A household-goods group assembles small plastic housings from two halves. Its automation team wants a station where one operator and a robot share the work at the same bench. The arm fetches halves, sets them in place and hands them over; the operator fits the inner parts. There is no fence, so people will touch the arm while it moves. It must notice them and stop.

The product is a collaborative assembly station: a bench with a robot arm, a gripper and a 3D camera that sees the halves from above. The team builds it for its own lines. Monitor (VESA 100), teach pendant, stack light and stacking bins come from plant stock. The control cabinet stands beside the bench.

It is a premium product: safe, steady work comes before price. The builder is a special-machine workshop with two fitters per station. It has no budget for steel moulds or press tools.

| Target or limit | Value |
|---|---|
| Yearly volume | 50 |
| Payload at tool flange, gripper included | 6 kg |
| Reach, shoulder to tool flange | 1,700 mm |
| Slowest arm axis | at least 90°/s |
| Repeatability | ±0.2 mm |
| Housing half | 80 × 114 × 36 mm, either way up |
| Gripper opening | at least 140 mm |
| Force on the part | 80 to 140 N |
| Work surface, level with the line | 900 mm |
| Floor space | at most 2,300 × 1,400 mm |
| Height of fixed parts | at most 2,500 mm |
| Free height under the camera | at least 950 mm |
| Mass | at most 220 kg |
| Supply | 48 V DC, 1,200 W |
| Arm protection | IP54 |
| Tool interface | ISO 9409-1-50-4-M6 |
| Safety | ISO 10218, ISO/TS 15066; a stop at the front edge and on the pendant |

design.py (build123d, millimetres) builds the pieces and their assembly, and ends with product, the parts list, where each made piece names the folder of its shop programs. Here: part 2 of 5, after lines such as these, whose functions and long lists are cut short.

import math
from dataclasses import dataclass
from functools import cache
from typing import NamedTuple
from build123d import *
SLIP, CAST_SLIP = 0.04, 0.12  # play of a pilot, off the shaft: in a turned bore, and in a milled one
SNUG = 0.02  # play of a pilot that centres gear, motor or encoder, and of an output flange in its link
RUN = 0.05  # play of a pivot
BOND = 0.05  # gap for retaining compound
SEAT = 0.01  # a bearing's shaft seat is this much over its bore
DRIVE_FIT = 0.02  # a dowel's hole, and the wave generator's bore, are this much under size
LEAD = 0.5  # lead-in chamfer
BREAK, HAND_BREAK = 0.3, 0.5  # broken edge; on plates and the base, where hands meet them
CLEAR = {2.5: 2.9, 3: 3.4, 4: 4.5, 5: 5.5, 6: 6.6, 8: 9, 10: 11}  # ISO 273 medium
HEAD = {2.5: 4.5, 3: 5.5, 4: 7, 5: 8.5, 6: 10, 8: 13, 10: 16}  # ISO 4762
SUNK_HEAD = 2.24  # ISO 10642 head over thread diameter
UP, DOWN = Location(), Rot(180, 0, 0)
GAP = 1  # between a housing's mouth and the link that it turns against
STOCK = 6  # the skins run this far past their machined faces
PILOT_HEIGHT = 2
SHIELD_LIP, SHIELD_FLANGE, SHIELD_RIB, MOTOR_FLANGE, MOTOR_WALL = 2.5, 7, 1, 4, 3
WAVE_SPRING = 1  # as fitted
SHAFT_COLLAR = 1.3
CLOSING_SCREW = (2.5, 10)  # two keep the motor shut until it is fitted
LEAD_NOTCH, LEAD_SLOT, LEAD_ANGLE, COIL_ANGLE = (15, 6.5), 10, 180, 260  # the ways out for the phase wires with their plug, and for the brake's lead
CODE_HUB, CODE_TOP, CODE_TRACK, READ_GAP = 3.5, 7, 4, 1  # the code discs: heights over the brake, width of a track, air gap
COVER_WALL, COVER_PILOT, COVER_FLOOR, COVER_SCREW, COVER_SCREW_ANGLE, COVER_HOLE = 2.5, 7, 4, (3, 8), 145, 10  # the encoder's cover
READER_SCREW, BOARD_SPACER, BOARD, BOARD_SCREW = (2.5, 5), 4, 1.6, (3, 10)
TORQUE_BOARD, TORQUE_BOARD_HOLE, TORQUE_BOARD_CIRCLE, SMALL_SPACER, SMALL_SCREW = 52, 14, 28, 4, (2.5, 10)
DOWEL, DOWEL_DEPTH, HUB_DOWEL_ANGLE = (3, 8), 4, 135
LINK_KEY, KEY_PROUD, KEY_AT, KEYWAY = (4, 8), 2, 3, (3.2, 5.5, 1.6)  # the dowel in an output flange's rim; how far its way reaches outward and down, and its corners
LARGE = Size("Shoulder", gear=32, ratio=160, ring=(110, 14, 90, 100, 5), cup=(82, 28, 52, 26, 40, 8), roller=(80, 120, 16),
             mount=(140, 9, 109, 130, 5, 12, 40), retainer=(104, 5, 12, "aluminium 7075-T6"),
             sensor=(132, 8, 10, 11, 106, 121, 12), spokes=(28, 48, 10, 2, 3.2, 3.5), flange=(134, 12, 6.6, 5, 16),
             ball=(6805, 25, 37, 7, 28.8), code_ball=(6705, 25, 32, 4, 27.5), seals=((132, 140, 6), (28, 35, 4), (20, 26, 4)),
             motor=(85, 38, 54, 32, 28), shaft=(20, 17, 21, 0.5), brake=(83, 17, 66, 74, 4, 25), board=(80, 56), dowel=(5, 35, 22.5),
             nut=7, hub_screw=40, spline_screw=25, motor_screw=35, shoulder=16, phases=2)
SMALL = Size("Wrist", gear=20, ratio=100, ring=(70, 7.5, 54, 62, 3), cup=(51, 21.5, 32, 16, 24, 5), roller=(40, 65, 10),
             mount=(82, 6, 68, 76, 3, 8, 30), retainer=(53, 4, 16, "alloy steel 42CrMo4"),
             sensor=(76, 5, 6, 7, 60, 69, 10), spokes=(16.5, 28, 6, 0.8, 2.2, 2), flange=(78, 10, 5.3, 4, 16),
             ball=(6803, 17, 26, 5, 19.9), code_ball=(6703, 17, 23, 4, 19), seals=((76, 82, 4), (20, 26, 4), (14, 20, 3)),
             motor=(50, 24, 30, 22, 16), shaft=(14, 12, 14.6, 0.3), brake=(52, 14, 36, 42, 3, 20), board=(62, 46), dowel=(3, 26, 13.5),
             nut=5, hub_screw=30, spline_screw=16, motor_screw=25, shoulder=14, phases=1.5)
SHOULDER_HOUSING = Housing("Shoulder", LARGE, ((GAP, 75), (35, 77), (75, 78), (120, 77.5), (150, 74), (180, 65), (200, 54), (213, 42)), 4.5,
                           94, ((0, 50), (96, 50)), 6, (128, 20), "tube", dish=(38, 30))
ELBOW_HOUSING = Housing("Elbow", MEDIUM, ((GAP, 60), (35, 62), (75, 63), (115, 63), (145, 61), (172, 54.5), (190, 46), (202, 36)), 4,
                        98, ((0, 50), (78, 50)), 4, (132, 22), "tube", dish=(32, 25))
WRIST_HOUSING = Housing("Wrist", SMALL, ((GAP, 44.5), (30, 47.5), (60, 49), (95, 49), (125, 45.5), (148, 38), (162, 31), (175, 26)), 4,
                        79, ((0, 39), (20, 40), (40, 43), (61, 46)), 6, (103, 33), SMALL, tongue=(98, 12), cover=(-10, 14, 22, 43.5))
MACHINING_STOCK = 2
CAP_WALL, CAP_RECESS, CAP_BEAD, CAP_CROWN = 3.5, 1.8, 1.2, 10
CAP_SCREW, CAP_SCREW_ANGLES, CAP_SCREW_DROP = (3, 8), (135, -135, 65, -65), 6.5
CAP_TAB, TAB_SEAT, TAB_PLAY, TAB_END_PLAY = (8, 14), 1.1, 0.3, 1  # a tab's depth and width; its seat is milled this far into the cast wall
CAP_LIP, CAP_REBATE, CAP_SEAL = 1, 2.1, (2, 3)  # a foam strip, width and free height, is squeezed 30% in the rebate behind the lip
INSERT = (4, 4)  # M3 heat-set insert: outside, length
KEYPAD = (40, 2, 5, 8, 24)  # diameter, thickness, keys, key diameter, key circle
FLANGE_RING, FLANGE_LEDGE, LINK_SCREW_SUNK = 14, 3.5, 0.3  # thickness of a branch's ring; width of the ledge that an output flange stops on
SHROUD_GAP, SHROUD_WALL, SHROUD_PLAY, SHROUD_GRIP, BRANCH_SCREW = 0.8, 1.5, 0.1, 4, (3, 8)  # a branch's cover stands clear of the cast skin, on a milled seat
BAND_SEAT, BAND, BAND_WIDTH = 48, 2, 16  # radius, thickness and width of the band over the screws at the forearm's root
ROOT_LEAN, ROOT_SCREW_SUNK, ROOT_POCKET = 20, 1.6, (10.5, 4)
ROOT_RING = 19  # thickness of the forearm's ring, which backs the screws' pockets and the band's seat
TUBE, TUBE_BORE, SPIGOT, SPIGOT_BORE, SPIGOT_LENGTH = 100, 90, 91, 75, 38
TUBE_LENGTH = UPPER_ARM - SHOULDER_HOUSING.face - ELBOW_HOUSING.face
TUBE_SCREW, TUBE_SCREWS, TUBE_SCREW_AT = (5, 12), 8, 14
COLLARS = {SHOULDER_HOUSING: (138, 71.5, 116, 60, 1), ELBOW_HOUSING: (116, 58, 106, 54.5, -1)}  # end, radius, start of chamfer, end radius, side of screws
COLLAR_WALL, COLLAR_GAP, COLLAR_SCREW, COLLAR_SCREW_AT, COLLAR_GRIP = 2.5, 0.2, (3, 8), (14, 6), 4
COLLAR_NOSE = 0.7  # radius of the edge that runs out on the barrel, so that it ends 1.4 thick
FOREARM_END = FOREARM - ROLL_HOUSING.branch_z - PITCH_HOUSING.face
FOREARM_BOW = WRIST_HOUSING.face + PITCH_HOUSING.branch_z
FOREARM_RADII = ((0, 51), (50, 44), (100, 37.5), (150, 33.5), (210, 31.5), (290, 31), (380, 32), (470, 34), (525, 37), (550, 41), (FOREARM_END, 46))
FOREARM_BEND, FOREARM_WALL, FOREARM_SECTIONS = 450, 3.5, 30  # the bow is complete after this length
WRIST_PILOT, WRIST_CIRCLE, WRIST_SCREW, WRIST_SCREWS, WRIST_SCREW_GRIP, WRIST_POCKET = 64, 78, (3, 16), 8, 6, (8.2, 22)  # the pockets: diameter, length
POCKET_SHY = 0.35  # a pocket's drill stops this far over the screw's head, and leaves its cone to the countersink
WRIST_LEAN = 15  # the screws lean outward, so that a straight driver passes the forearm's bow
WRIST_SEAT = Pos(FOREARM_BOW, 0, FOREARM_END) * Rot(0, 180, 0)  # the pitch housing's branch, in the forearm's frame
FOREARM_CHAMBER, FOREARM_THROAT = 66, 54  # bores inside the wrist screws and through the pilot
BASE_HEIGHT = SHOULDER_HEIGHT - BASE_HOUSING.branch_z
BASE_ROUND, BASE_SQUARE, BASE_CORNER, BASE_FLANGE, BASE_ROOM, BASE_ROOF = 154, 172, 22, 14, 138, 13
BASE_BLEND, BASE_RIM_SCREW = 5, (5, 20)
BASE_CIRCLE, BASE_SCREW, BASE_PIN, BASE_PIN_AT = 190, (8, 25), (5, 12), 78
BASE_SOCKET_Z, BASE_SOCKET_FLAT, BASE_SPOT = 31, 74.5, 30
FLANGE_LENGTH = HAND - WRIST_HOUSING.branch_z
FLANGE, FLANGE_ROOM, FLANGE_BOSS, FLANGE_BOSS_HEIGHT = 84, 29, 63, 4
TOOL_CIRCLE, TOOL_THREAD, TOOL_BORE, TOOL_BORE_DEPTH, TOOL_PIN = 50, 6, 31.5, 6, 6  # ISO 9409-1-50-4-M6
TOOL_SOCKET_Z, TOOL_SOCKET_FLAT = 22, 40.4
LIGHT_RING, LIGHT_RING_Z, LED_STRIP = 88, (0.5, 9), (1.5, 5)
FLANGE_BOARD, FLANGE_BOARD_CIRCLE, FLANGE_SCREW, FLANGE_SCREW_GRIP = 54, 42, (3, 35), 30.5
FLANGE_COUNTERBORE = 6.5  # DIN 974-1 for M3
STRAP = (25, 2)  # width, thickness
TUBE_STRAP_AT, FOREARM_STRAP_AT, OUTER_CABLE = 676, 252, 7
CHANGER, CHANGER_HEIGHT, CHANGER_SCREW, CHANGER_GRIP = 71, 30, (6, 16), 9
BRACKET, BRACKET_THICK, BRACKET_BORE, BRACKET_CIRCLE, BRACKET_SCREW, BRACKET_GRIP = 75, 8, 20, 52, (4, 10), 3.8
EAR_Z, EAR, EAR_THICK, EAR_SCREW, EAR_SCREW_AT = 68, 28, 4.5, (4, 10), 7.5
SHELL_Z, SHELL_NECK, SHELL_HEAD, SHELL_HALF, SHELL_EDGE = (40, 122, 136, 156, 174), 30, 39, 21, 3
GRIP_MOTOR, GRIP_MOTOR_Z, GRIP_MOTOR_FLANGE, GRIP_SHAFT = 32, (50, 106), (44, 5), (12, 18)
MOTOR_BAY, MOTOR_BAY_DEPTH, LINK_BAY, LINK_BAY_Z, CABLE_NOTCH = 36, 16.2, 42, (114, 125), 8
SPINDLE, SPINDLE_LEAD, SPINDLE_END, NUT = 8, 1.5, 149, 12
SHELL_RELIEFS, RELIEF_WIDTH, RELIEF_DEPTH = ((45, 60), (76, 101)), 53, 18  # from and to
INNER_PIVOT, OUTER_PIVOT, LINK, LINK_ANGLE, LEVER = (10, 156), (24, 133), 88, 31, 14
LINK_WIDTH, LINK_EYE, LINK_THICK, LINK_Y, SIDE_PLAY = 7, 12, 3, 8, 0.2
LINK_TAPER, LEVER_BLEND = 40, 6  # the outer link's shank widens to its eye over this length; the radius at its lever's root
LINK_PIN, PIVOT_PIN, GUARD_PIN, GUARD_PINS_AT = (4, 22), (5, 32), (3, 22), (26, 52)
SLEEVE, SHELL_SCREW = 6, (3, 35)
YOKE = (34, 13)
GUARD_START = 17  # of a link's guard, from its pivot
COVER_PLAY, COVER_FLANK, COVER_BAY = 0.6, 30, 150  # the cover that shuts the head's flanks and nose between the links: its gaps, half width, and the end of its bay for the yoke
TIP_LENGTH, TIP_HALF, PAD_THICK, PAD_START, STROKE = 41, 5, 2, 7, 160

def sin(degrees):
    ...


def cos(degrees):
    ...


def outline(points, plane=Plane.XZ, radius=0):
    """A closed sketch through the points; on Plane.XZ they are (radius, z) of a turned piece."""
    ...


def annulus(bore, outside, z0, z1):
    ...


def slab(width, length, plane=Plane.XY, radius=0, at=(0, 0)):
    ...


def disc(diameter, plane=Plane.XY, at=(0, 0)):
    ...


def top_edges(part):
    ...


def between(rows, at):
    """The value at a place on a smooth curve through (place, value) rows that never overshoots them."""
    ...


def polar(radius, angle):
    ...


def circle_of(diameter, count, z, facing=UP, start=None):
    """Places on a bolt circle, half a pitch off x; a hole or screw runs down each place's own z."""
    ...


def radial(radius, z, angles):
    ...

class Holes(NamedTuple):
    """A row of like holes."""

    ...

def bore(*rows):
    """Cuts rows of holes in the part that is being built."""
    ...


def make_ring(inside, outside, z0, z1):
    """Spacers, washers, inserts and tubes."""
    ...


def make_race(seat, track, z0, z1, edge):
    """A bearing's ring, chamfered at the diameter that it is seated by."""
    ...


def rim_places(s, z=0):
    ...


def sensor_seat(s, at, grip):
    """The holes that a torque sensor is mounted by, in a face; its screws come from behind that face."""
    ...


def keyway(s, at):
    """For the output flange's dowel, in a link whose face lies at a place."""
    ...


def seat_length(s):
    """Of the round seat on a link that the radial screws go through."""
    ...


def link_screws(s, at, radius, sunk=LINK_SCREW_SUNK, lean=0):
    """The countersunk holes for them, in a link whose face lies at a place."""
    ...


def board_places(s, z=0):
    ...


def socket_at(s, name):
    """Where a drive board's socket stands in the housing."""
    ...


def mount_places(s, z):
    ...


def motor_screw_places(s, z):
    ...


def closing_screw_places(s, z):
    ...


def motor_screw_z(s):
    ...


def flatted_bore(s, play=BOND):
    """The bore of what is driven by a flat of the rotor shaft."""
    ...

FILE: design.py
def motor_housing_outline(s):
    inside, flange, seat, pilot = s.motor[0] / 2, s.ring[0] / 2, s.ball[2] / 2, (s.cover_bore - SNUG) / 2
    z, step, spring = s.ring_end + SHIELD_FLANGE, s.brake_z - COVER_PILOT, s.rear_ball_z + s.ball[3] + WAVE_SPRING
    return [(inside, z, LEAD), (flange, z, BREAK), (flange, z + MOTOR_FLANGE, BREAK), (inside + MOTOR_WALL, z + MOTOR_FLANGE), (inside + MOTOR_WALL, step, BREAK), (pilot, step),
            (pilot, s.brake_z, LEAD), (seat - 2.5, s.brake_z), (seat - 2.5, spring), (seat, spring), (seat, s.rear_ball_z, LEAD), (inside - 1.5, s.rear_ball_z),
            (inside - 1.5, s.stator_end), (inside, s.stator_end)]


def brake_places(s, z):
    return circle_of(s.brake[3], 3, z, start=0)


def cover_screw_places(s, radius):
    """On the side where the housing's seam is lowest."""
    return radial(radius, s.brake_z - COVER_PILOT / 2, (COVER_SCREW_ANGLE, -COVER_SCREW_ANGLE))


def outward(angle, z):
    return Plane(Rot(0, 0, angle) * Pos(0, 0, z))


def lead_notch(s):
    """Open to the rear and to the side: the phase wires and their plug go through it ahead of the stator."""
    width, depth = LEAD_NOTCH
    return slab(20, width, outward(LEAD_ANGLE, s.stator_end), 3.2, (s.motor[0] / 2 - depth + 10, 0))


def motor_housing_holes(s):
    return (Holes(motor_screw_places(s, motor_screw_z(s)), CLEAR[s.ring[4]], MOTOR_FLANGE), Holes(closing_screw_places(s, motor_screw_z(s)), CLEAR[CLOSING_SCREW[0]], MOTOR_FLANGE),
            Holes(brake_places(s, s.brake_z), s.brake[4], s.brake_z - s.rear_ball_z, "tap"),
            Holes(cover_screw_places(s, s.cover_bore / 2), COVER_SCREW[0], COVER_SCREW[1] - COVER_WALL + 1.2, "tap", True))


def make_motor_housing(s):
    with BuildPart() as housing:
        revolve(outline(motor_housing_outline(s)), Axis.Z)
        extrude(lead_notch(s), s.brake_z - s.stator_end, mode=Mode.SUBTRACT)
        bore(*motor_housing_holes(s))
    return housing.part


def make_stator(s):
    outside, inside, z0, z1 = (s.motor[0] - BOND) / 2, s.motor[2] / 2 + 0.5, s.stator_z, s.stator_end
    with BuildPart() as stator:  # potted windings round the laminations
        revolve(outline([(inside + 1.5, z0), (outside, z0, 1), (outside, z1), (inside + 1.5, z1), (inside, s.rotor_z + s.motor[4]), (inside, s.rotor_z)]), Axis.Z)
    return stator.part


def make_rotor(s):
    return make_ring(s.motor[3], s.motor[2], s.rotor_z, s.rotor_z + s.motor[4])


def rotor_shaft_ends(s):
    return s.ring_z + 1.5, s.brake_end + CODE_HUB


def rotor_shaft_outline(s):
    centre, tail, seat, collar, rotor = s.shaft[2] / 2, s.tail / 2, (s.ball[1] + SEAT) / 2, s.ball[1] / 2 + SHAFT_COLLAR, (s.motor[3] - BOND) / 2
    (z0, z1), front, stop, rear = rotor_shaft_ends(s), s.front_ball_end, s.rotor_z + s.motor[4], s.rear_ball_z + s.ball[3]
    return [(centre, z0), (tail, z0, BREAK), (tail, s.front_ball_z - 0.5), (seat, s.front_ball_z), (seat, front), (collar, front), (collar, s.rotor_z - 1),
            (rotor, s.rotor_z - 1, LEAD), (rotor, stop), (rotor + 1.5, stop), (rotor + 1.5, s.rear_ball_z - 1.5), (collar, s.rear_ball_z - 1.5), (collar, s.rear_ball_z),
            (seat, s.rear_ball_z), (seat, rear), (tail, rear + 0.5), (tail, z1, BREAK), (centre, z1)]


def rotor_shaft_flats(s):
    return (rotor_shaft_ends(s)[0], s.front_ball_z), (s.brake_z, rotor_shaft_ends(s)[1])


def make_rotor_shaft(s):
    with BuildPart() as shaft:
        revolve(outline(rotor_shaft_outline(s)), Axis.Z)
        for z0, z1 in rotor_shaft_flats(s):
            extrude(slab(s.tail, z1 - z0, Plane.YZ.offset(s.tail / 2 - s.shaft[3]), at=(0, (z0 + z1) / 2)), 2, mode=Mode.SUBTRACT)
    return shaft.part


def ball_places(s):
    return Pos(0, 0, s.front_ball_z), Pos(0, 0, s.rear_ball_z)


def make_ball_ring(ball, outer):
    _, inside, outside, width, land = ball
    return make_race(*((outside, land + 0.5) if outer else (inside, land)), 0, width, BREAK)


def make_wave_spring(s):
    return make_ring(s.ball[2] - 5, s.ball[2] - 0.4, s.rear_ball_z + s.ball[3], s.rear_ball_z + s.ball[3] + WAVE_SPRING)


def make_brake(s):
    with BuildPart() as brake:
        revolve(annulus(s.ball[1] + 4, s.brake[0], s.brake_z, s.brake_end), Axis.Z)
        revolve(annulus(0, s.brake[2] + 1, s.brake_z + 1.5, s.brake_z + 4.5), Axis.Z, mode=Mode.SUBTRACT)
        bore(Holes(brake_places(s, s.brake_end), CLEAR[s.brake[4]], s.brake[1]))
    return brake.part


def make_brake_disc(s):
    with BuildPart() as plate:
        revolve(annulus(0, s.brake[2], s.brake_z + 1.7, s.brake_z + 4.3), Axis.Z)
        revolve(annulus(0, s.ball[1] + 3, s.brake_z + 0.5, s.brake_z + 9), Axis.Z)
        extrude(flatted_bore(s), s.brake_end, mode=Mode.SUBTRACT)
    return plate.part


def code_disc(s):
    """Radius of the output's code disc; the motor's lies round it."""
    return s.code_ball[2] / 2 + CODE_TRACK


def make_motor_code_disc(s):
    """It stops on the rotor shaft's end."""
    inside, outside, hub, z, end = code_disc(s) + 0.7, code_disc(s) + CODE_TRACK, s.tail / 2 + 3, s.brake_end, s.brake_end + CODE_HUB
    with BuildPart() as wheel:
        revolve(outline([(s.shaft[2] / 2, z + 0.5), (hub, z + 0.5), (hub, end), (outside, end), (outside, z + CODE_TOP), (inside, z + CODE_TOP), (inside, end + 1), (s.shaft[2] / 2, end + 1)]), Axis.Z)
        extrude(flatted_bore(s), end, mode=Mode.SUBTRACT)
    return wheel.part


def make_output_code_disc(s):
    """It slides on the hollow shaft, and is bonded there against a gauge that stands on the motor housing's seat for the cover: no length ahead of that seat counts in its air gap.
    Its hub runs in a bearing of the cover that carries the reader."""
    centre, land, seat, top = (s.shaft[0] + BOND) / 2, s.code_ball[4] / 2 - 0.2, (s.code_ball[1] + SEAT) / 2, s.brake_end + CODE_TOP
    with BuildPart() as wheel:
        revolve(outline([(centre, top - 1.5, BREAK), (code_disc(s), top - 1.5), (code_disc(s), top), (land, top), (land, s.floor_z), (seat, s.floor_z), (seat, s.cover_end, BREAK),
                         (centre, s.cover_end)]), Axis.Z)
    return wheel.part


def reader_screw_places(s, z):
    return circle_of(s.board[1], 2, z, DOWN)


def make_encoder_reader(s):
    """Centred by the cover's bore. Its own flat lead goes out through the cover, and round the drive board's edge to a socket on top."""
    with BuildPart() as reader:
        revolve(annulus(s.code_ball[2] + 1, s.cover_bore - RUN, s.reader_z, s.floor_z), Axis.Z)
        with Locations((*socket_at(s, "reader"), s.floor_z)):
            Box(6, 6, 1.5, align=(Align.CENTER, Align.CENTER, Align.MIN))
        bore(Holes(reader_screw_places(s, s.reader_z), CLEAR[READER_SCREW[0]], BOARD), Holes(board_places(s, s.floor_z), BOARD_SCREW[0] + 1, BOARD))
    return reader.part


def encoder_cover_outline(s):
    inside, outside, seat, z = s.cover_bore / 2, s.cover_bore / 2 + COVER_WALL, s.code_ball[2] / 2, s.brake_z - COVER_PILOT
    return [(inside, z, BREAK), (outside, z, BREAK), (outside, s.cover_end, LEAD), (seat, s.cover_end, BREAK), (seat, s.floor_z, BREAK), (inside, s.floor_z)]


def lead_slots(s):
    """Open to the cover's mouth, up to the brake's lead."""
    return [slab(COVER_WALL + 12, LEAD_SLOT, outward(angle, s.brake_end - 3), 4.2, ((s.cover_bore + COVER_WALL) / 2, 0)) for angle in (LEAD_ANGLE, COIL_ANGLE)]


def encoder_cover_holes(s):
    return (Holes(board_places(s, s.cover_end), BOARD_SCREW[0], COVER_FLOOR, "tap"), Holes(reader_screw_places(s, s.floor_z), READER_SCREW[0], COVER_FLOOR, "tap"),
            Holes([Pos(*socket_at(s, "reader"), s.cover_end)], COVER_HOLE, COVER_FLOOR),
            Holes(cover_screw_places(s, s.cover_bore / 2 + COVER_WALL), CLEAR[COVER_SCREW[0]], COVER_WALL + 0.2, sink=SUNK_HEAD * COVER_SCREW[0]))


def make_encoder_cover(s):
    with BuildPart() as cover:
        revolve(outline(encoder_cover_outline(s)), Axis.Z)
        for slot in lead_slots(s):
            extrude(slot, -s.brake[1] - COVER_PILOT, mode=Mode.SUBTRACT)
        bore(*encoder_cover_holes(s))
    return cover.part


# ---------------------------------------------------------------- housings, caps and collars
def inset(rows, wall):
    """(place, radius) rows moved inward by a wall."""
    near = [(rows[max(k - 1, 0)], rows[min(k + 1, len(rows) - 1)]) for k in range(len(rows))]
    return [(at, r - wall * math.hypot(1, (b[1] - a[1]) / (b[0] - a[0]))) for (at, r), (a, b) in zip(rows, near)]


def swept_outline(rows, plane):
    """The half section of a round body through (place, radius) rows, on a plane whose y is the body's axis."""
    with BuildSketch(plane) as sketch:
        with BuildLine():
            points = [(r, at) for at, r in rows]
            Line(*points) if len(rows) == 2 else Spline(*points)
            Polyline(points[-1], (0, rows[-1][0]), (0, rows[0][0]), points[0])
        make_face()
    return sketch.sketch


BARREL_PLANE = Plane(origin=(0, 0, 0), x_dir=(0, 1, 0), z_dir=(1, 0, 0)).rotated((0, 0, 90))


def branch_plane(h):
    return Plane(origin=(0, 0, h.branch_z), x_dir=(0, 0, -1), z_dir=(0, -1, 0))


def branch_axis(h):
    return Axis((0, 0, h.branch_z), (1, 0, 0))


def branch_place(h):
    """The branch's face, with z out of it."""
    return Pos(h.face, 0, h.branch_z) * Rot(0, 90, 0)


def seam_plane(h, lift=0):
    return Plane(origin=(0, 0, h.seam[0]), x_dir=(cos(h.seam[1]), 0, sin(h.seam[1])), z_dir=(-sin(h.seam[1]), 0, cos(h.seam[1]))).offset(lift)


@cache
def barrel(h, wall=0.0, top=None):
    rows = inset([(GAP - STOCK, h.skin[0][1] - 0.3), *h.skin[1:]], wall)
    with BuildPart() as body:
        revolve(swept_outline(rows, BARREL_PLANE), Axis.Z)
        if top:
            split(bisect_by=Plane.XY.offset(top), keep=Keep.BOTTOM)
    return body.part


@cache
def housing_skin(h, proud=0.0):
    """Barrel and branch, blended, with stock on every face that is machined."""
    (x0, r0), (x1, r1) = h.branch[-2:]
    rows = [*h.branch[:-1], (x1 + STOCK, r1 + (r1 - r0) * STOCK / (x1 - x0))]
    with BuildPart() as skin:
        add(barrel(h, -proud))
        revolve(swept_outline(inset(rows, -proud), branch_plane(h)), branch_axis(h))
        fillet(skin.edges(Select.NEW), h.blend - proud)
    return skin.part


def branch_bore(h):
    """Diameter and depth of the seat in a branch."""
    return {"tube": (SPIGOT_BORE, 0), "forearm": (WRIST_PILOT, PILOT_HEIGHT + 2)}.get(h.carries) or h.carries.flange[:2]


def shoulder_bore(h):
    return h.size.mount[2] + 1.5


@cache
def housing_room(h, past=STOCK + 1):
    """What the core leaves: the room for the joint, the way into the branch, and their mouths, which run on by past."""
    s = h.size
    floor, mouth, throat = s.shoulder_z + s.shoulder, s.mount[0] / 2 - MACHINING_STOCK, shoulder_bore(h) / 2 - MACHINING_STOCK
    way = branch_bore(h)[0] / 2 - {"tube": 0, "forearm": MACHINING_STOCK}.get(h.carries, FLANGE_LEDGE)
    end, ring = h.face + SPIGOT_LENGTH * (h.carries == "tube") + past, h.face - max(FLANGE_RING, branch_bore(h)[1] + 4)
    with BuildPart() as branch:
        revolve(swept_outline(inset(h.branch, h.wall + 0.5), branch_plane(h)), branch_axis(h))
        split(bisect_by=Plane.YZ.offset(ring), keep=Keep.BOTTOM)
        split(bisect_by=Plane.XY.offset(floor + 1), keep=Keep.TOP)
    with BuildPart() as room:
        add(barrel(h, h.wall))
        split(bisect_by=Plane.XY.offset(floor), keep=Keep.TOP)
        revolve(outline([(0, GAP - past - 4), (mouth, GAP - past), (mouth, s.shoulder_z - MACHINING_STOCK), (throat, s.shoulder_z - MACHINING_STOCK),
                         (throat, floor + 1), (0, floor + 1)], BARREL_PLANE), Axis.Z)
        revolve(outline([(0, floor + 8), (s.ring[0] / 2 + 3, floor + 8), (s.ring[0] / 2 + 3, h.top + 5), (0, h.top + 12)], BARREL_PLANE), Axis.Z)
        add(branch.part)
        revolve(outline([(0, ring - 2), (way, ring - 2), (way, end), (0, end + 4)], branch_plane(h)), branch_axis(h))
    return room.part


def cap_screw_z(h, angle):
    return h.seam[0] + between(h.skin, h.seam[0] + 30 * cos(angle)) * cos(angle) * math.tan(math.radians(h.seam[1])) - CAP_SCREW_DROP


def cap_screw_places(h):
    return [radial(between(h.skin, cap_screw_z(h, angle)) - 0.5, cap_screw_z(h, angle), [angle])[0] for angle in CAP_SCREW_ANGLES]


def branch_screw_place(h, side, radius):
    """The screw of one half of a branch's cover, between two of the output flange's."""
    return branch_place(h) * radial(radius, -h.carries.flange[2], [side * (90 - 180 / h.carries.mount[5])])[0]


def wrist_dowel_place(facing):
    """It clocks the wrist on the forearm; in the forearm's frame."""
    return Pos(FOREARM_BOW + WRIST_CIRCLE / 2, 0, FOREARM_END) * facing


def tube_screw_places(radius, z):
    return radial(radius, z, [(k + 0.5) * 360 / TUBE_SCREWS for k in range(TUBE_SCREWS)])


def branch_holes(h):
    at = branch_place(h)
    if h.carries == "tube":
        return Holes([at * p for p in tube_screw_places(SPIGOT / 2, TUBE_SCREW_AT)], TUBE_SCREW[0], (SPIGOT - SPIGOT_BORE) / 2 + 0.5, "tap"),
    if h.carries == "forearm":
        return (Holes([at * WRIST_SEAT.inverse() * p for p in wrist_screw_places(0)], WRIST_SCREW[0], WRIST_SCREW[1] - WRIST_SCREW_GRIP + 1.2, "tap", True, above=0.5),
                Holes([at * WRIST_SEAT.inverse() * wrist_dowel_place(DOWN)], DOWEL[0] - DRIVE_FIT, DOWEL_DEPTH, "ream", True))
    seat = h.cover[3]
    return link_screws(h.carries, at, seat), Holes([branch_screw_place(h, side, seat) for side in (1, -1)], BRANCH_SCREW[0], seat - h.carries.flange[0] / 2 + 0.2, "tap", above=0.5)


def barrel_holes(h):
    s = h.size
    return (Holes(mount_places(s, s.shoulder_z), s.mount[4], s.mount[6] - (s.shoulder_z - s.retainer_z) + 1.3, "tap", True),
            Holes(cap_screw_places(h), CLEAR[CAP_SCREW[0]], h.wall + 0.5, sink=SUNK_HEAD * CAP_SCREW[0], above=2))


def round_branch(h, inside, start):
    """All that lies round a branch's end, outside a radius."""
    with BuildPart() as ring:
        revolve(outline([(inside, start), (inside + 25, start), (inside + 25, h.face + 1), (inside, h.face + 1)], branch_plane(h)), branch_axis(h))
    return ring.part


def make_housing(h):
    s, way, depth = h.size, branch_bore(h)[0] / 2, branch_bore(h)[1]
    with BuildPart() as housing:
        add(housing_skin(h))
        split(bisect_by=Plane.XY.offset(GAP), keep=Keep.TOP)
        split(bisect_by=Plane.YZ.offset(h.face), keep=Keep.BOTTOM)
        split(bisect_by=seam_plane(h), keep=Keep.BOTTOM)
        if h.carries == "tube":
            revolve(outline([(0, h.face), ((SPIGOT - BOND) / 2, h.face), ((SPIGOT - BOND) / 2, h.face + SPIGOT_LENGTH, 1), (0, h.face + SPIGOT_LENGTH)], branch_plane(h)), branch_axis(h))
        add(housing_room(h), mode=Mode.SUBTRACT)
        revolve(outline([(0, GAP), (s.mount[0] / 2 + LEAD, GAP), (s.mount[0] / 2, GAP + LEAD), (s.mount[0] / 2, s.shoulder_z), (shoulder_bore(h) / 2, s.shoulder_z),
                         (shoulder_bore(h) / 2, s.shoulder_z + s.shoulder + 0.5), (0, s.shoulder_z + s.shoulder + 0.5)], BARREL_PLANE), Axis.Z, mode=Mode.SUBTRACT)
        if h.carries != "tube":
            revolve(outline([(0, h.face), (way + LEAD, h.face), (way, h.face - LEAD), (way, h.face - depth), (0, h.face - depth)], branch_plane(h)), branch_axis(h), mode=Mode.SUBTRACT)
        if h.cover:
            add(round_branch(h, h.cover[3], h.face - seat_length(h.carries)), mode=Mode.SUBTRACT)
            extrude(keyway(h.carries, branch_place(h)), -KEYWAY[1], mode=Mode.SUBTRACT)
        for seat in tab_seats(h):
            extrude(seat, 4 * CAP_SCREW_DROP, mode=Mode.SUBTRACT)
        bore(*barrel_holes(h), *branch_holes(h))
    return housing.part


def tab_radius(h, angle):
    """The crown of one of the cap's round tabs; its seat leaves room for the foam strip on the seam."""
    z = cap_screw_z(h, angle)
    return min(between(inset(h.skin, h.wall), z) + TAB_SEAT - TAB_PLAY, between(h.skin, z + CAP_SCREW_DROP) - CAP_LIP - CAP_SEAL[0])


def tab_places(h):
    """The middle of each tab's lower end, x outward."""
    return [Rot(0, 0, angle) * Pos(tab_radius(h, angle) - CAP_TAB[1] / 2, 0, cap_screw_z(h, angle) - CAP_SCREW_DROP) for angle in CAP_SCREW_ANGLES]


def tab_seats(h):
    return [disc(CAP_TAB[1] + 2 * TAB_PLAY, Plane(at).offset(-TAB_END_PLAY)) for at in tab_places(h)]


def insert_places(h):
    return [radial(tab_radius(h, angle) - 0.3, cap_screw_z(h, angle), [angle])[0] for angle in CAP_SCREW_ANGLES]


def tongue_outline(h):
    (low, half), high = h.tongue, h.top - CAP_CROWN
    wide = between(h.skin, high) + 2
    with BuildSketch(Plane.YZ) as sketch:
        with BuildLine():
            ThreePointArc((-half * 0.85, low + half * 0.85), (0, low), (half * 0.85, low + half * 0.85))
            for side in (1, -1):
                Bezier((side * half * 0.85, low + half * 0.85), (side * half, high - 14), (side * half * 0.8, high - 8), (side * wide, high - 1))
            Polyline((wide, high - 1), (wide, h.top), (-wide, h.top), (-wide, high - 1))
        make_face()
    return sketch.sketch


def make_cap(h):
    (depth, width), height = CAP_TAB, 4 * CAP_SCREW_DROP + 4
    with BuildPart() as roots:
        with Locations(*[at * Pos(width / 2 - depth, 0, 0) for at in tab_places(h)]):
            Box(2 * depth, width + 2, height, align=(Align.MIN, Align.CENTER, Align.MIN))
        split(bisect_by=seam_plane(h, CAP_REBATE - 1), keep=Keep.TOP)
    with BuildPart() as room:
        add(barrel(h, CAP_WALL, h.top - CAP_WALL))
        add(roots.part, mode=Mode.SUBTRACT)
    with BuildPart() as tabs:
        for at in tab_places(h):
            with BuildSketch(Plane(at)):
                Circle(width / 2)
                split(bisect_by=Plane.YZ.offset(width / 2 - depth + 0.5), keep=Keep.TOP)
            extrude(amount=height)
        split(bisect_by=seam_plane(h, CAP_REBATE + 1), keep=Keep.BOTTOM)
    with BuildPart() as rebate:
        add(barrel(h, CAP_LIP))
        split(bisect_by=seam_plane(h, CAP_REBATE), keep=Keep.BOTTOM)
    with BuildPart() as cap:
        add(barrel(h))
        if h.tongue:
            with BuildPart(mode=Mode.SUBTRACT):
                extrude(tongue_outline(h), 100, dir=(-1, 0, 0))
                revolve(annulus(0, 200, h.top - CAP_CROWN, h.top + 1), Axis.Z)
                add(barrel(h, CAP_RECESS), mode=Mode.SUBTRACT)
            chamfer([edge for edge in cap.faces().sort_by(SortBy.AREA)[-1].edges() if edge.length > 5 and edge.bounding_box().min.Z > h.tongue[0] - 1], CAP_BEAD)
        fillet(cap.faces().sort_by(Axis.Z)[-1].edges(), 3 if h.tongue else 2)
        if h.dish:
            groove, dish = h.dish
            revolve(outline([(groove - 1.5, h.top), (groove - 0.75, h.top - 1), (groove, h.top)]), Axis.Z, mode=Mode.SUBTRACT)
            revolve(outline([(0, h.top), (dish, h.top), (dish - 3, h.top - 1.5), (0, h.top - 1.5)]), Axis.Z, mode=Mode.SUBTRACT)
        add(room.part, mode=Mode.SUBTRACT)
        split(bisect_by=seam_plane(h), keep=Keep.TOP)
        add(rebate.part, mode=Mode.SUBTRACT)
        add(tabs.part)
        bore(Holes(insert_places(h), INSERT[0], depth + 1, above=0.5))
        if h is WRIST_HOUSING:
            bore(Holes([Pos(0, 0, h.top)], KEYPAD[0] + 0.4, 1.5, "bore", True), Holes([Pos(0, 0, h.top)], 10, CAP_WALL))
    return cap.part


def make_cap_seal(h):
    """Drawn at its free height, half of its squeeze into the cap and half into the housing."""
    width, height = CAP_SEAL
    with BuildPart() as strip:
        add(barrel(h, CAP_LIP + 0.1))
        add(barrel(h, CAP_LIP + 0.1 + width), mode=Mode.SUBTRACT)
        split(bisect_by=seam_plane(h, (CAP_REBATE + height) / 2), keep=Keep.BOTTOM)
        split(bisect_by=seam_plane(h, (CAP_REBATE - height) / 2), keep=Keep.TOP)
    return strip.part


def make_shroud(h, side):
    """Half of the shroud over the screws that hold the next joint."""
    (x, z, corner, seat), rim, start = h.cover, h.branch[-1][1], h.face - seat_length(h.carries) + 0.3
    with BuildPart() as room:
        add(housing_skin(h, SHROUD_GAP))
        add(round_branch(h, seat + SHROUD_PLAY, start), mode=Mode.SUBTRACT)
    with BuildPart() as cover:
        with BuildSketch(Plane.XZ.offset(-COLLAR_GAP)) as sketch:
            with Locations((x, z)):
                Rectangle(h.face - x, h.top, align=Align.MIN)
            fillet(sketch.vertices().sort_by_distance((x, z))[0], corner)
        extrude(amount=-100)
        split(bisect_by=seam_plane(h, -0.3), keep=Keep.BOTTOM)
        add(housing_skin(h, SHROUD_GAP + SHROUD_WALL), mode=Mode.INTERSECT)
        add(room.part, mode=Mode.SUBTRACT)
        revolve(outline([(rim, h.face), (rim + 4, h.face), (rim + 4, h.face - 6)], branch_plane(h)), branch_axis(h), mode=Mode.SUBTRACT)
        bore(Holes([branch_screw_place(h, 1, seat + SHROUD_GRIP)], CLEAR[BRANCH_SCREW[0]], SHROUD_GRIP + 0.2, sink=SUNK_HEAD * BRANCH_SCREW[0], above=2.6),
             Holes([cap_screw_places(h)[2]], SUNK_HEAD * CAP_SCREW[0] + 0.8, 1, above=8))
        if side < 0:
            mirror(about=Plane.XZ, mode=Mode.REPLACE)
    return cover.part


def make_keypad():
    diameter, thick, keys, key, circle = KEYPAD
    with BuildPart() as keypad:
        extrude(disc(diameter), thick)
        with BuildSketch(Plane.XY.offset(thick)):
            with PolarLocations(circle / 2, keys):
                Circle(key / 2)
        extrude(amount=0.8)
    return keypad.part


def collar_screw_place(h, side):
    """Where a collar half's screw bears, in the housing's frame."""
    end, way = COLLARS[h][0], COLLARS[h][4]
    return Pos(end - COLLAR_SCREW_AT[0], side * COLLAR_SCREW_AT[1], h.branch_z + way * (TUBE / 2 + COLLAR_GRIP)) * (UP if way > 0 else DOWN)


def make_collar(h, side):
    end, radius, knee, tip, way = COLLARS[h]
    with BuildPart() as collar:
        revolve(outline([(radius, 0), (radius, knee), (tip, end - 1.5), (tip - 2, end), (TUBE / 2 + 0.1, end), (TUBE / 2 + 0.1, end - COLLAR_WALL),
                         (tip - COLLAR_WALL - 0.5, end - COLLAR_WALL), (radius - COLLAR_WALL, knee - 0.7), (radius - COLLAR_WALL, 0)], branch_plane(h)), branch_axis(h))
        with BuildPart():
            revolve(outline([(TUBE / 2, end - 24), (radius - 1, end - 24), (radius - 1, knee - 0.5), (tip - 1, end - 2), (TUBE / 2, end - 2)], branch_plane(h)), branch_axis(h))
            with Locations((end, 0, h.branch_z + way * radius)):
                Box(50, 26, 60, mode=Mode.INTERSECT)
        add(barrel(h, -0.6), mode=Mode.SUBTRACT)
        split(bisect_by=Plane.XZ.offset(-COLLAR_GAP), keep=Keep.BOTTOM)
        skin = collar.faces().filter_by(GeomType.CYLINDER).sort_by(SortBy.AREA)[-1]
        fillet(skin.edges().filter_by(GeomType.BSPLINE), COLLAR_NOSE)
        at = collar_screw_place(h, 1)
        bore(Holes([at], CLEAR[COLLAR_SCREW[0]], COLLAR_GRIP + 2), Holes([at * Pos(0, 0, 25)], HEAD[COLLAR_SCREW[0]] + 0.7, 25, "bore", True))
        if side < 0:
            mirror(about=Plane.XZ, mode=Mode.REPLACE)
    return collar.part


# ---------------------------------------------------------------- tube, forearm, base and tool flange
def tube_outline():
    return [(SPIGOT / 2, 0, LEAD), (TUBE / 2, 0, BREAK), (TUBE / 2, TUBE_LENGTH, BREAK), (SPIGOT / 2, TUBE_LENGTH, LEAD), (SPIGOT / 2, TUBE_LENGTH - SPIGOT_LENGTH - 2),
            (TUBE_BORE / 2, TUBE_LENGTH - SPIGOT_LENGTH - 2), (TUBE_BORE / 2, SPIGOT_LENGTH + 2), (SPIGOT / 2, SPIGOT_LENGTH + 2)]


def tube_holes():
    """The tube's z runs from the shoulder's branch to the elbow's."""
    screws = [p for z in (TUBE_SCREW_AT, TUBE_LENGTH - TUBE_SCREW_AT) for p in tube_screw_places(TUBE / 2 - 0.4, z)]
    ends = {SHOULDER_HOUSING: Location(), ELBOW_HOUSING: Pos(0, 0, TUBE_LENGTH) * DOWN}
    collars = [at * branch_place(h).inverse() * collar_screw_place(h, side) * Pos(0, 0, 0.2 - COLLAR_GRIP) for h, at in ends.items() for side in (1, -1)]
    return (Holes(screws, CLEAR[TUBE_SCREW[0]], (TUBE - SPIGOT) / 2, sink=SUNK_HEAD * TUBE_SCREW[0], above=0.5), Holes(collars, COLLAR_SCREW[0], 5.7, "tap"))


def make_tube():
    with BuildPart() as tube:
        revolve(outline(tube_outline()), Axis.Z)
        bore(*tube_holes())
    return tube.part


def forearm_centre(z):
    t = min(max(z / FOREARM_BEND, 0), 1)
    return FOREARM_BOW * t * t * (3 - 2 * t)


def forearm_sections(z0, z1, radius, count=FOREARM_SECTIONS):
    return [disc(2 * radius(z), Plane.XY.offset(z), (forearm_centre(z), 0)) for z in (z0 + (z1 - z0) * k / (count - 1) for k in range(count))]


@cache
def forearm_skin():
    with BuildPart() as skin:
        loft(forearm_sections(-STOCK, FOREARM_END + STOCK, lambda z: between(FOREARM_RADII, z)))
    return skin.part

@cache
def forearm_room(past=STOCK + 1):
    mouth, last = SMALL.flange[0] / 2 - FLANGE_LEDGE, FOREARM_END - 12
    with BuildPart() as room:
        loft(forearm_sections(FLANGE_RING, last, lambda z: min(between(FOREARM_RADII, z) - FOREARM_WALL, FOREARM_CHAMBER / 2 if z > FOREARM_END / 2 else FOREARM_RADII[0][1])))
        split(bisect_by=Plane.XY.offset(ROOT_RING), keep=Keep.TOP)
        revolve(outline([(0, -past - 4), (mouth, -past), (mouth, ROOT_RING + 2), (0, ROOT_RING + 2)]), Axis.Z)
        revolve(outline([(FOREARM_BOW, last - 2), (FOREARM_BOW + FOREARM_THROAT / 2, last - 2), (FOREARM_BOW + FOREARM_THROAT / 2, FOREARM_END + past),
                         (FOREARM_BOW, FOREARM_END + past + 4)]), Axis((FOREARM_BOW, 0, 0), (0, 0, 1)))
    return room.part


def wrist_screw_places(lift=WRIST_SCREW_GRIP):
    """So far along the screws from the wrist's face."""
    return [WRIST_SEAT * at * Rot(0, WRIST_LEAN - 90, 0) * Pos(0, 0, lift) for at in radial(WRIST_CIRCLE / 2, 0, [(k + 0.5) * 360 / WRIST_SCREWS for k in range(WRIST_SCREWS)])]


def forearm_holes():
    root, (pocket, length) = link_screws(SMALL, DOWN, BAND_SEAT, ROOT_SCREW_SUNK, ROOT_LEAN), WRIST_POCKET
    return (Holes([wrist_dowel_place(UP)], DOWEL[0] + RUN, DOWEL[1] - DOWEL_DEPTH + 0.5, "ream", True),
            Holes([at * Pos(0, 0, ROOT_POCKET[1]) for at in root.places], ROOT_POCKET[0], ROOT_POCKET[1] - POCKET_SHY, blind=True, point=118), root,
            Holes(wrist_screw_places(WRIST_SCREW_GRIP + length), pocket, length - POCKET_SHY, blind=True, point=118),
            Holes(wrist_screw_places(), CLEAR[WRIST_SCREW[0]], WRIST_SCREW_GRIP + 0.5, sink=SUNK_HEAD * WRIST_SCREW[0]))


def make_forearm():
    seat, depth, pilot = SMALL.flange[0] / 2, SMALL.flange[1], (WRIST_PILOT - CAST_SLIP) / 2
    with BuildPart() as forearm:
        add(forearm_skin())
        split(bisect_by=Plane.XY, keep=Keep.TOP)
        split(bisect_by=Plane.XY.offset(FOREARM_END), keep=Keep.BOTTOM)
        revolve(outline([(FOREARM_BOW, FOREARM_END), (FOREARM_BOW + pilot, FOREARM_END), (FOREARM_BOW + pilot, FOREARM_END + 3, LEAD), (FOREARM_BOW, FOREARM_END + 3)]),
                Axis((FOREARM_BOW, 0, 0), (0, 0, 1)))
        add(forearm_room(), mode=Mode.SUBTRACT)
        revolve(outline([(0, 0), (seat + LEAD, 0), (seat, LEAD), (seat, depth), (0, depth)]), Axis.Z, mode=Mode.SUBTRACT)
        revolve(annulus(2 * BAND_SEAT, 2 * BAND_SEAT + 20, -1, BAND_WIDTH), Axis.Z, mode=Mode.SUBTRACT)
        extrude(keyway(SMALL, DOWN), -KEYWAY[1], mode=Mode.SUBTRACT)
        bore(*forearm_holes())
    return forearm.part


def make_forearm_band():
    """Drawn stretched."""
    return make_ring(2 * BAND_SEAT, 2 * (BAND_SEAT + BAND), 0, BAND_WIDTH)


def base_pin_places(z):
    return [Pos(x, 0, z) * DOWN for x in (BASE_PIN_AT, -BASE_PIN_AT)]


BASE_SOCKET = radial(BASE_SOCKET_FLAT, BASE_SOCKET_Z, [90])[0]


def base_holes():
    return (*sensor_seat(LARGE, Pos(0, 0, BASE_HEIGHT), BASE_ROOF), Holes(circle_of(BASE_CIRCLE, 4, BASE_FLANGE), CLEAR[BASE_SCREW[0]], BASE_FLANGE),
            Holes(base_pin_places(0), BASE_PIN[0] + RUN, BASE_PIN[1] / 2 + 1, "ream", True), Holes([BASE_SOCKET], 20, BASE_SOCKET_FLAT - BASE_ROOM / 2 + 1.5, "tap"))


def base_sketch():
    return slab(BASE_SQUARE, BASE_SQUARE, radius=BASE_CORNER)


def make_base():
    pilot = LARGE.sensor[4] / 2
    with BuildPart() as base:
        extrude(base_sketch(), BASE_FLANGE)
        chamfer(base.edges().filter_by(Plane.XY), HAND_BREAK)
        extrude(disc(BASE_ROUND), BASE_HEIGHT)
        fillet(base.edges(Select.NEW), BASE_BLEND)
        chamfer(top_edges(base), HAND_BREAK)
        revolve(outline([(0, 0), (BASE_ROOM / 2, 0), (BASE_ROOM / 2, BASE_HEIGHT - BASE_ROOF), (pilot, BASE_HEIGHT - BASE_ROOF), (pilot, BASE_HEIGHT - LEAD),
                         (pilot + LEAD, BASE_HEIGHT), (0, BASE_HEIGHT)]), Axis.Z, mode=Mode.SUBTRACT)
        bore(Holes([BASE_SOCKET * Pos(0, 0, 5)], BASE_SPOT, 5, "bore", True), *base_holes())
    return base.part


def make_socket(thread, length, body, height):
    """A panel socket that screws into a wall."""
    with BuildPart() as socket:
        revolve(outline([(0, -length), (thread / 2, -length, LEAD), (thread / 2, 0), (body / 2, 0), (body / 2, height / 3), (thread / 2, height / 3), (thread / 2, height, LEAD),
                         (thread / 2 - 2, height), (thread / 2 - 2, height / 2), (0, height / 2)]), Axis.Z)
    return socket.part


def tool_flange_outline():
    room, seat, end = SMALL.sensor[4] / 2, SMALL.sensor[0] / 2, FLANGE_LENGTH
    return [(room, 0, LEAD), (seat, 0, BREAK), (seat, LIGHT_RING_Z[1]), (FLANGE / 2, LIGHT_RING_Z[1]), (FLANGE / 2, end - FLANGE_BOSS_HEIGHT, 1.5), (FLANGE_BOSS / 2, end - FLANGE_BOSS_HEIGHT),
            (FLANGE_BOSS / 2, end, LEAD), (TOOL_BORE / 2, end, LEAD), (TOOL_BORE / 2, end - TOOL_BORE_DEPTH), (0, end - TOOL_BORE_DEPTH), (0, FLANGE_ROOM), (room, FLANGE_ROOM)]


def tool_socket_places():
    return radial(TOOL_SOCKET_FLAT, TOOL_SOCKET_Z, (90, -90))


def flange_board_places(z):
    return circle_of(FLANGE_BOARD_CIRCLE, 2, z, DOWN, start=90)


TOOL_PIN_PLACE = Pos(TOOL_CIRCLE / 2, 0, FLANGE_LENGTH)
LED_LEAD = radial(SMALL.sensor[0] / 2, LIGHT_RING_Z[1] - 3.5, [180])[0]


def tool_flange_holes():
    """The counterbores run out through the rim of the boss."""
    return (*sensor_seat(SMALL, DOWN, FLANGE_SCREW_GRIP), Holes(rim_places(SMALL, FLANGE_LENGTH), FLANGE_COUNTERBORE, FLANGE_LENGTH - FLANGE_SCREW_GRIP, "bore", True),
            Holes(flange_board_places(FLANGE_ROOM), SMALL_SCREW[0], 6.5, "tap", True),
            Holes(circle_of(TOOL_CIRCLE, 4, FLANGE_LENGTH), TOOL_THREAD, 8.5, "tap", True), Holes([TOOL_PIN_PLACE], TOOL_PIN, 6, "ream", True),
            Holes(tool_socket_places(), 12, TOOL_SOCKET_FLAT - SMALL.sensor[4] / 2 + 1, "tap"), Holes([LED_LEAD], 3, 9))


def make_tool_flange():
    with BuildPart() as flange:
        revolve(outline(tool_flange_outline()), Axis.Z)
        for at in tool_socket_places():
            extrude(slab(20, 30, Plane(at)), 3, mode=Mode.SUBTRACT)
        bore(*tool_flange_holes())
    return flange.part


def light_ring_outline():
    seat, (z0, z1) = SMALL.sensor[0] / 2, LIGHT_RING_Z
    return [(seat + BOND, z0), (LIGHT_RING / 2, z0, 1), (LIGHT_RING / 2, z1, 1), (seat + LED_STRIP[0] + 0.3, z1), (seat + LED_STRIP[0] + 0.3, z0 + 2), (seat + BOND, z0 + 2)]


def make_light_ring():
    with BuildPart() as ring:
        revolve(outline(light_ring_outline()), Axis.Z)
    return ring.part


def make_led_strip():
    return make_ring(SMALL.sensor[0] + BOND, SMALL.sensor[0] + 2 * LED_STRIP[0], LIGHT_RING_Z[1] - 1 - LED_STRIP[1], LIGHT_RING_Z[1] - 1)


TUBE_CABLE_ANGLE, FOREARM_CABLE_ANGLE = -105, 72  # where the outer cable lies under each strap


def strap_eye(radius, angle):
    return (radius + STRAP[1] + OUTER_CABLE / 2 + 0.5) * cos(angle), (radius + STRAP[1] + OUTER_CABLE / 2 + 0.5) * sin(angle)


def make_tube_strap():
    eye = strap_eye(TUBE / 2, TUBE_CABLE_ANGLE)
    with BuildPart() as strap:
        extrude(disc(TUBE + 2 * STRAP[1]), STRAP[0])
        extrude(disc(OUTER_CABLE + 2 * STRAP[1] + 1, at=eye), STRAP[0])
        extrude(disc(OUTER_CABLE + 0.6, at=eye), STRAP[0], mode=Mode.SUBTRACT)
        extrude(disc(TUBE), STRAP[0], mode=Mode.SUBTRACT)
    return strap.part


def make_forearm_strap():
    z0, z1 = FOREARM_STRAP_AT, FOREARM_STRAP_AT + STRAP[0]
    radius = between(FOREARM_RADII, z0) + 0.1
    x, y = strap_eye(radius, FOREARM_CABLE_ANGLE)
    with BuildPart() as strap:
        loft(forearm_sections(z0, z1, lambda z: radius + STRAP[1], 2))
        loft([disc(OUTER_CABLE + 2 * STRAP[1] + 2, Plane.XY.offset(z), (forearm_centre(z) + x, y)) for z in (z0, z1)])
        loft([disc(OUTER_CABLE + 1.5, Plane.XY.offset(z), (forearm_centre(z) + x, y)) for z in (z0, z1)], mode=Mode.SUBTRACT)
        loft(forearm_sections(z0, z1, lambda z: radius, 2), mode=Mode.SUBTRACT)
    return strap.part


# ---------------------------------------------------------------- gripper
def bracket_places(z):
    return [Pos(BRACKET_CIRCLE / 2 * cos(a), BRACKET_CIRCLE / 2 * sin(a), z) for a in (67.5, 112.5, 247.5, 292.5)]


def changer_threads():
    return Holes(bracket_places(CHANGER_HEIGHT), BRACKET_SCREW[0], 8, "tap", True)


def make_quick_changer():
    r, top, pilot, spigot = CHANGER / 2, CHANGER_HEIGHT, (TOOL_BORE - SLIP) / 2, (BRACKET_BORE - SLIP) / 2
    with BuildPart() as changer:
        revolve(outline([(0, -3), (pilot, -3, LEAD), (pilot, 0), (FLANGE_BOSS / 2, 0), (FLANGE_BOSS / 2, 3), (r, 3, LEAD), (r, 15), (r - 1.5, 15), (r - 1.5, 17), (r, 17), (r, top - 5),
                         (r - 1, top - 4), (r, top - 3), (r, top, LEAD), (spigot, top), (spigot, top + 2, LEAD), (0, top + 2)]), Axis.Z)
        with Locations((r, 0, 10)):
            Box(14, 12, 8)
        with Locations((-r, 0, 14)):
            Box(14, 12, 13)
        extrude(disc(11, Plane.XZ.offset(r - 3), (0, 10)), 7)
        bore(Holes(circle_of(TOOL_CIRCLE, 4, top), HEAD[TOOL_THREAD] + 1, top - CHANGER_GRIP, "bore", True), Holes(circle_of(TOOL_CIRCLE, 4, CHANGER_GRIP), CLEAR[TOOL_THREAD], CHANGER_GRIP),
             Holes([Pos(TOOL_CIRCLE / 2, 0, 0) * DOWN], TOOL_PIN - DRIVE_FIT, 7, "bore", True), changer_threads())
    return changer.part


def make_release_button():
    with BuildPart() as button:
        extrude(outline([(CHANGER / 2 + 7, 7), (CHANGER / 2 + 7, 22), (CHANGER / 2 + 21, 22), (CHANGER / 2 + 21, 12)], radius=1.5), 6, both=True)
    return button.part


def ear_places(x):
    return [Rot(0, 0, turn) * Pos(x, y, EAR_Z) * Rot(0, 90, 0) for turn in (0, 180) for y in (EAR_SCREW_AT, -EAR_SCREW_AT)]


EAR_X = SHELL_NECK + 0.05, SHELL_NECK + EAR_THICK
BRACKET_TOP = CHANGER_HEIGHT + BRACKET_THICK


def bracket_holes():
    grip = CHANGER_HEIGHT + BRACKET_GRIP
    return (Holes(bracket_places(BRACKET_TOP), HEAD[BRACKET_SCREW[0]] + 1, BRACKET_TOP - grip, "bore", True), Holes(bracket_places(grip), CLEAR[BRACKET_SCREW[0]], BRACKET_GRIP),
            Holes([Pos(0, 0, BRACKET_TOP)], BRACKET_BORE, BRACKET_THICK, "ream"), Holes(ear_places(EAR_X[1]), CLEAR[EAR_SCREW[0]], EAR_THICK, sink=SUNK_HEAD * EAR_SCREW[0]))


def ear_sketch():
    with BuildSketch(Plane.YZ.offset(EAR_X[0])) as sketch:
        with Locations((0, EAR_Z)):
            Circle(EAR / 2)
            Rectangle(EAR, EAR_Z - BRACKET_TOP, align=(Align.CENTER, Align.MAX))
    return sketch.sketch


def make_gripper_bracket():
    with BuildPart() as bracket:
        extrude(disc(BRACKET, Plane.XY.offset(CHANGER_HEIGHT)), BRACKET_THICK)
        extrude(ear_sketch(), EAR_X[1] - EAR_X[0])
        mirror(about=Plane.YZ)
        bore(*bracket_holes())
    return bracket.part


def shell_outline():
    z0, neck, head, cheek, nose = SHELL_Z
    half = [(SHELL_NECK, z0), (SHELL_NECK, neck), (SHELL_HEAD, head), (SHELL_HEAD, cheek), (SHELL_HEAD - 19, nose)]
    return outline(half + [(-x, z) for x, z in half[::-1]], radius=9)


LINK_BAY_DEPTH = LINK_Y + LINK_THICK + SIDE_PLAY


def shell_pockets():
    """Sketches on the split face, each with its depth: motor bay, slot for the motor's flange, spindle way, link bay, mouth, cable notch, and two reliefs."""
    (z0, z1), (width, thick), (bay, mouth) = GRIP_MOTOR_Z, GRIP_MOTOR_FLANGE, LINK_BAY_Z
    return ((slab(MOTOR_BAY, z1 + thick - z0 + 3, Plane.XZ, 3.2, (0, (z0 - 3 + z1 + thick) / 2)), MOTOR_BAY_DEPTH),
            (slab(width + 6, thick + 2 * RUN, Plane.XZ, 2.2, (0, z1 + thick / 2)), MOTOR_BAY_DEPTH),
            (slab(SPINDLE + 6, 20, Plane.XZ, 3.2, (0, bay - 2)), SPINDLE),
            (slab(LINK_BAY, 30, Plane.XZ, 4.5, (0, bay + 15)), LINK_BAY_DEPTH),
            (slab(2 * SHELL_HEAD + 14, SHELL_Z[4] + 7 - mouth, Plane.XZ, 4.5, (0, (SHELL_Z[4] + 7 + mouth) / 2)), LINK_BAY_DEPTH),
            (slab(CABLE_NOTCH, 18, Plane.XZ, 3.2, (0, SHELL_Z[0] + 2)), CABLE_NOTCH / 2),
            *((slab(RELIEF_WIDTH, end - start, Plane.XZ, 3.2, (0, (start + end) / 2)), RELIEF_DEPTH) for start, end in SHELL_RELIEFS))


def pivot_places(pivot, y, way):
    """The two pivots at y; their z points along y times way."""
    return [Pos(side * pivot[0], y, pivot[1]) * Rot(-90 * way, 0, 0) for side in (1, -1)]


SHELL_SCREW_Y = -SHELL_HALF + SHELL_SCREW[0]


def shell_holes(side):
    """side: 1 for the back shell, -1 for the front one."""
    floor, rest = side * LINK_BAY_DEPTH, SHELL_HALF - LINK_BAY_DEPTH
    ears = Holes([p for p in ear_places(SHELL_NECK) if p.position.Y * side > 0], EAR_SCREW[0], 7, "tap", True)
    pins = Holes(pivot_places(OUTER_PIVOT, floor, -side), PIVOT_PIN[0] + (RUN if side < 0 else -DRIVE_FIT), PIVOT_PIN[1] / 2 - LINK_BAY_DEPTH + 0.5 * (side < 0), "ream", True)
    if side > 0:
        return ears, pins, Holes(pivot_places(INNER_PIVOT, floor, -1), SHELL_SCREW[0], rest, "tap")
    return (ears, pins, Holes(pivot_places(INNER_PIVOT, floor, 1), CLEAR[SHELL_SCREW[0]], rest),
            Holes(pivot_places(INNER_PIVOT, -SHELL_HALF, -1), HEAD[SHELL_SCREW[0]] + 0.5, SHELL_SCREW[0], "bore", True))


def make_gripper_shell(side):
    with BuildPart() as shell:
        extrude(shell_outline(), SHELL_HALF, dir=(0, side, 0))
        fillet(shell.faces().sort_by(Axis.Y)[-(side > 0)].edges(), SHELL_EDGE)
        for pocket, depth in shell_pockets():
            extrude(pocket, depth, dir=(0, side, 0), mode=Mode.SUBTRACT)
        bore(*shell_holes(side))
    return shell.part


def make_grip_motor():
    (z0, z1), (width, thick) = GRIP_MOTOR_Z, GRIP_MOTOR_FLANGE
    with BuildPart() as motor:
        revolve(annulus(0, GRIP_MOTOR, z0, z1), Axis.Z)
        extrude(slab(width, 2 * MOTOR_BAY_DEPTH, Plane.XY.offset(z1), 2), thick)
        revolve(annulus(0, GRIP_SHAFT[0] + 0.1, z1 + thick - GRIP_SHAFT[1] - 0.1, z1 + thick), Axis.Z, mode=Mode.SUBTRACT)
    return motor.part


GRIP_SHAFT_END = GRIP_MOTOR_Z[1] + GRIP_MOTOR_FLANGE[1]


def make_grip_spindle():
    start = GRIP_SHAFT_END - GRIP_SHAFT[1]
    with BuildPart() as spindle:
        revolve(outline([(0, start), (GRIP_SHAFT[0] / 2, start), (GRIP_SHAFT[0] / 2, GRIP_SHAFT_END), (SPINDLE / 2, GRIP_SHAFT_END), (SPINDLE / 2, SPINDLE_END, LEAD), (0, SPINDLE_END)]), Axis.Z)
    return spindle.part


def make_grip_nut():
    """To grip, it draws the yoke toward the motor by its flange."""
    half, r, seat = YOKE[1] / 2, SPINDLE / 2 + RUN, (NUT - BOND) / 2
    with BuildPart() as nut:
        revolve(outline([(r, -half), (seat, -half, LEAD), (seat, half), (NUT / 2 + 1.5, half), (NUT / 2 + 1.5, half + 2), (r, half + 2)]), Axis.Z)
    return nut.part


CORE = 2 * (LINK_Y - SIDE_PLAY)  # thickness of what lies between the link plates
YOKE_SLOT_X = OUTER_PIVOT[0] - LEVER - 0.3  # where the slots for the levers' pins end


def yoke_sketch():
    return slab(*YOKE, Plane.XZ, 1)


def yoke_holes():
    return Holes([Pos(0, 0, YOKE[1] / 2)], NUT, YOKE[1], "ream"), Holes(pivot_places((YOKE_SLOT_X, 0), CORE / 2, 1), LINK_PIN[0] + RUN, CORE, "ream")


def make_yoke():
    with BuildPart() as yoke:
        extrude(yoke_sketch(), CORE / 2, both=True)
        with BuildSketch(Plane.XZ):
            with Locations(*[(side * (YOKE_SLOT_X + YOKE[0] / 4), 0) for side in (1, -1)]):
                SlotCenterToCenter(YOKE[0] / 2, LINK_PIN[0] + RUN)
        extrude(amount=CORE, both=True, mode=Mode.SUBTRACT)
        bore(yoke_holes()[0])
    return yoke.part


LEVER_PIN = (-LEVER * sin(LINK_ANGLE), -LEVER * cos(LINK_ANGLE))  # in the outer link, whose x runs to its tip
HEEL = (OUTER_PIVOT[1] - INNER_PIVOT[1], OUTER_PIVOT[0] - INNER_PIVOT[0])  # the outer link's pin in the fingertip


def link_outline(outer):
    """The outer link is bent by every grip, so its shank runs into the eye on a tangent and its lever on a radius."""
    half = LINK_WIDTH / 2
    x, y = polar(LINK_EYE / 2, math.degrees(math.atan2(half, LINK_TAPER) + math.acos(LINK_EYE / 2 / math.hypot(half, LINK_TAPER))))
    with BuildSketch() as sketch:
        SlotCenterPoint((LINK / 2, 0), (LINK, 0), LINK_WIDTH)
        Circle(LINK_EYE / 2)
        with Locations((LINK, 0)):
            Circle(LINK_EYE / 2 - 1.5)
        if outer:
            SlotCenterPoint((LEVER_PIN[0] / 2, LEVER_PIN[1] / 2), LEVER_PIN, LINK_WIDTH + 1.5)
            Polygon((x, -y), (LINK_TAPER, -half), (LINK_TAPER, half), (x, y), align=None)
            fillet(sketch.vertices().sort_by_distance((*LEVER_PIN, 0))[2:4], LEVER_BLEND)
    return sketch.sketch


def link_holes(outer):
    at = lambda *points: [Pos(x, y, LINK_THICK) for x, y in points]
    if outer:
        return Holes(at((0, 0)), PIVOT_PIN[0] + RUN, LINK_THICK, "ream"), Holes(at((LINK, 0), LEVER_PIN), LINK_PIN[0] - DRIVE_FIT, LINK_THICK, "ream")
    return (Holes(at((0, 0)), SLEEVE, LINK_THICK, "ream"), Holes(at((LINK, 0)), LINK_PIN[0] - DRIVE_FIT, LINK_THICK, "ream"),
            Holes(at(*[(x, 0) for x in GUARD_PINS_AT]), GUARD_PIN[0] - DRIVE_FIT, LINK_THICK, "ream"))


def make_link(outer):
    with BuildPart() as link:
        extrude(link_outline(outer), LINK_THICK)
        bore(*link_holes(outer))
    return link.part


def make_finger_guard():
    with BuildPart() as guard:
        extrude(outline([(GUARD_START, -6.5), (77, -6.5), (77, 0), (58, 11), (56, 19), (GUARD_START, 19)], Plane.XY, 1.5), CORE / 2, both=True)
        bore(Holes([Pos(x, 0, LINK_Y) for x in GUARD_PINS_AT], GUARD_PIN[0] + 0.6, 2 * LINK_Y))
    return guard.part


def make_yoke_cover():
    """It sits on the four pivots and keeps fingers from the yoke. Its nose is round about the inner pivots, so that the links' guards pass at an even gap."""
    (x, z), nose, foot = INNER_PIVOT, GUARD_START - COVER_PLAY, LINK_BAY_Z[1] + SIDE_PLAY
    with BuildPart() as cover:
        with BuildSketch(Plane.XZ):
            with Locations((0, z)):
                SlotCenterToCenter(2 * x, 2 * nose)
            half = [(COVER_FLANK, foot), (COVER_FLANK, OUTER_PIVOT[1] + 5), (x + nose - 2, z - 6)]
            add(outline(half + [(-u, v) for u, v in half[::-1]], Plane.XY, 1.5))
            add(slab(YOKE[0] + 2 * COVER_PLAY, 2 * (COVER_BAY - foot), radius=1.5, at=(0, foot)), mode=Mode.SUBTRACT)
        extrude(amount=CORE / 2, both=True)
        bore(Holes(pivot_places(INNER_PIVOT, LINK_Y, 1), SLEEVE + 0.3, 2 * LINK_Y), Holes(pivot_places(OUTER_PIVOT, LINK_Y, 1), PIVOT_PIN[0] + 0.3, 2 * LINK_Y))
    return cover.part


def fingertip_outline():
    with BuildSketch() as sketch:
        SlotCenterPoint((HEEL[0] / 2, HEEL[1] / 2), HEEL, 2 * TIP_HALF)
        Rectangle(TIP_LENGTH, 2 * TIP_HALF, align=(Align.MIN, Align.CENTER))
        fillet(sketch.vertices().group_by(Axis.X)[-1], 2)
        fillet(sketch.vertices().sort_by_distance((0, TIP_HALF))[0], 6)
    return sketch.sketch


def fingertip_holes():
    return Holes([Pos(0, 0, CORE / 2), Pos(*HEEL, CORE / 2)], LINK_PIN[0] + RUN, CORE, "ream"),


def make_fingertip():
    with BuildPart() as tip:
        extrude(fingertip_outline(), CORE / 2, both=True)
        bore(*fingertip_holes())
    return tip.part


def pad_outline():
    return slab(TIP_LENGTH - PAD_START - 2, CORE, radius=2)


def make_finger_pad():
    with BuildPart() as pad:
        extrude(pad_outline(), PAD_THICK)
    return pad.part


def sleeve_outline():
    r, length = (SLEEVE - RUN) / 2, 2 * LINK_BAY_DEPTH
    return [(SHELL_SCREW[0] / 2 + 0.05, 0), (r, 0, BREAK), (r, length, BREAK), (SHELL_SCREW[0] / 2 + 0.05, length)]


def make_pivot_sleeve():
    with BuildPart() as sleeve:
        revolve(outline(sleeve_outline()), Axis.Z)
    return sleeve.part
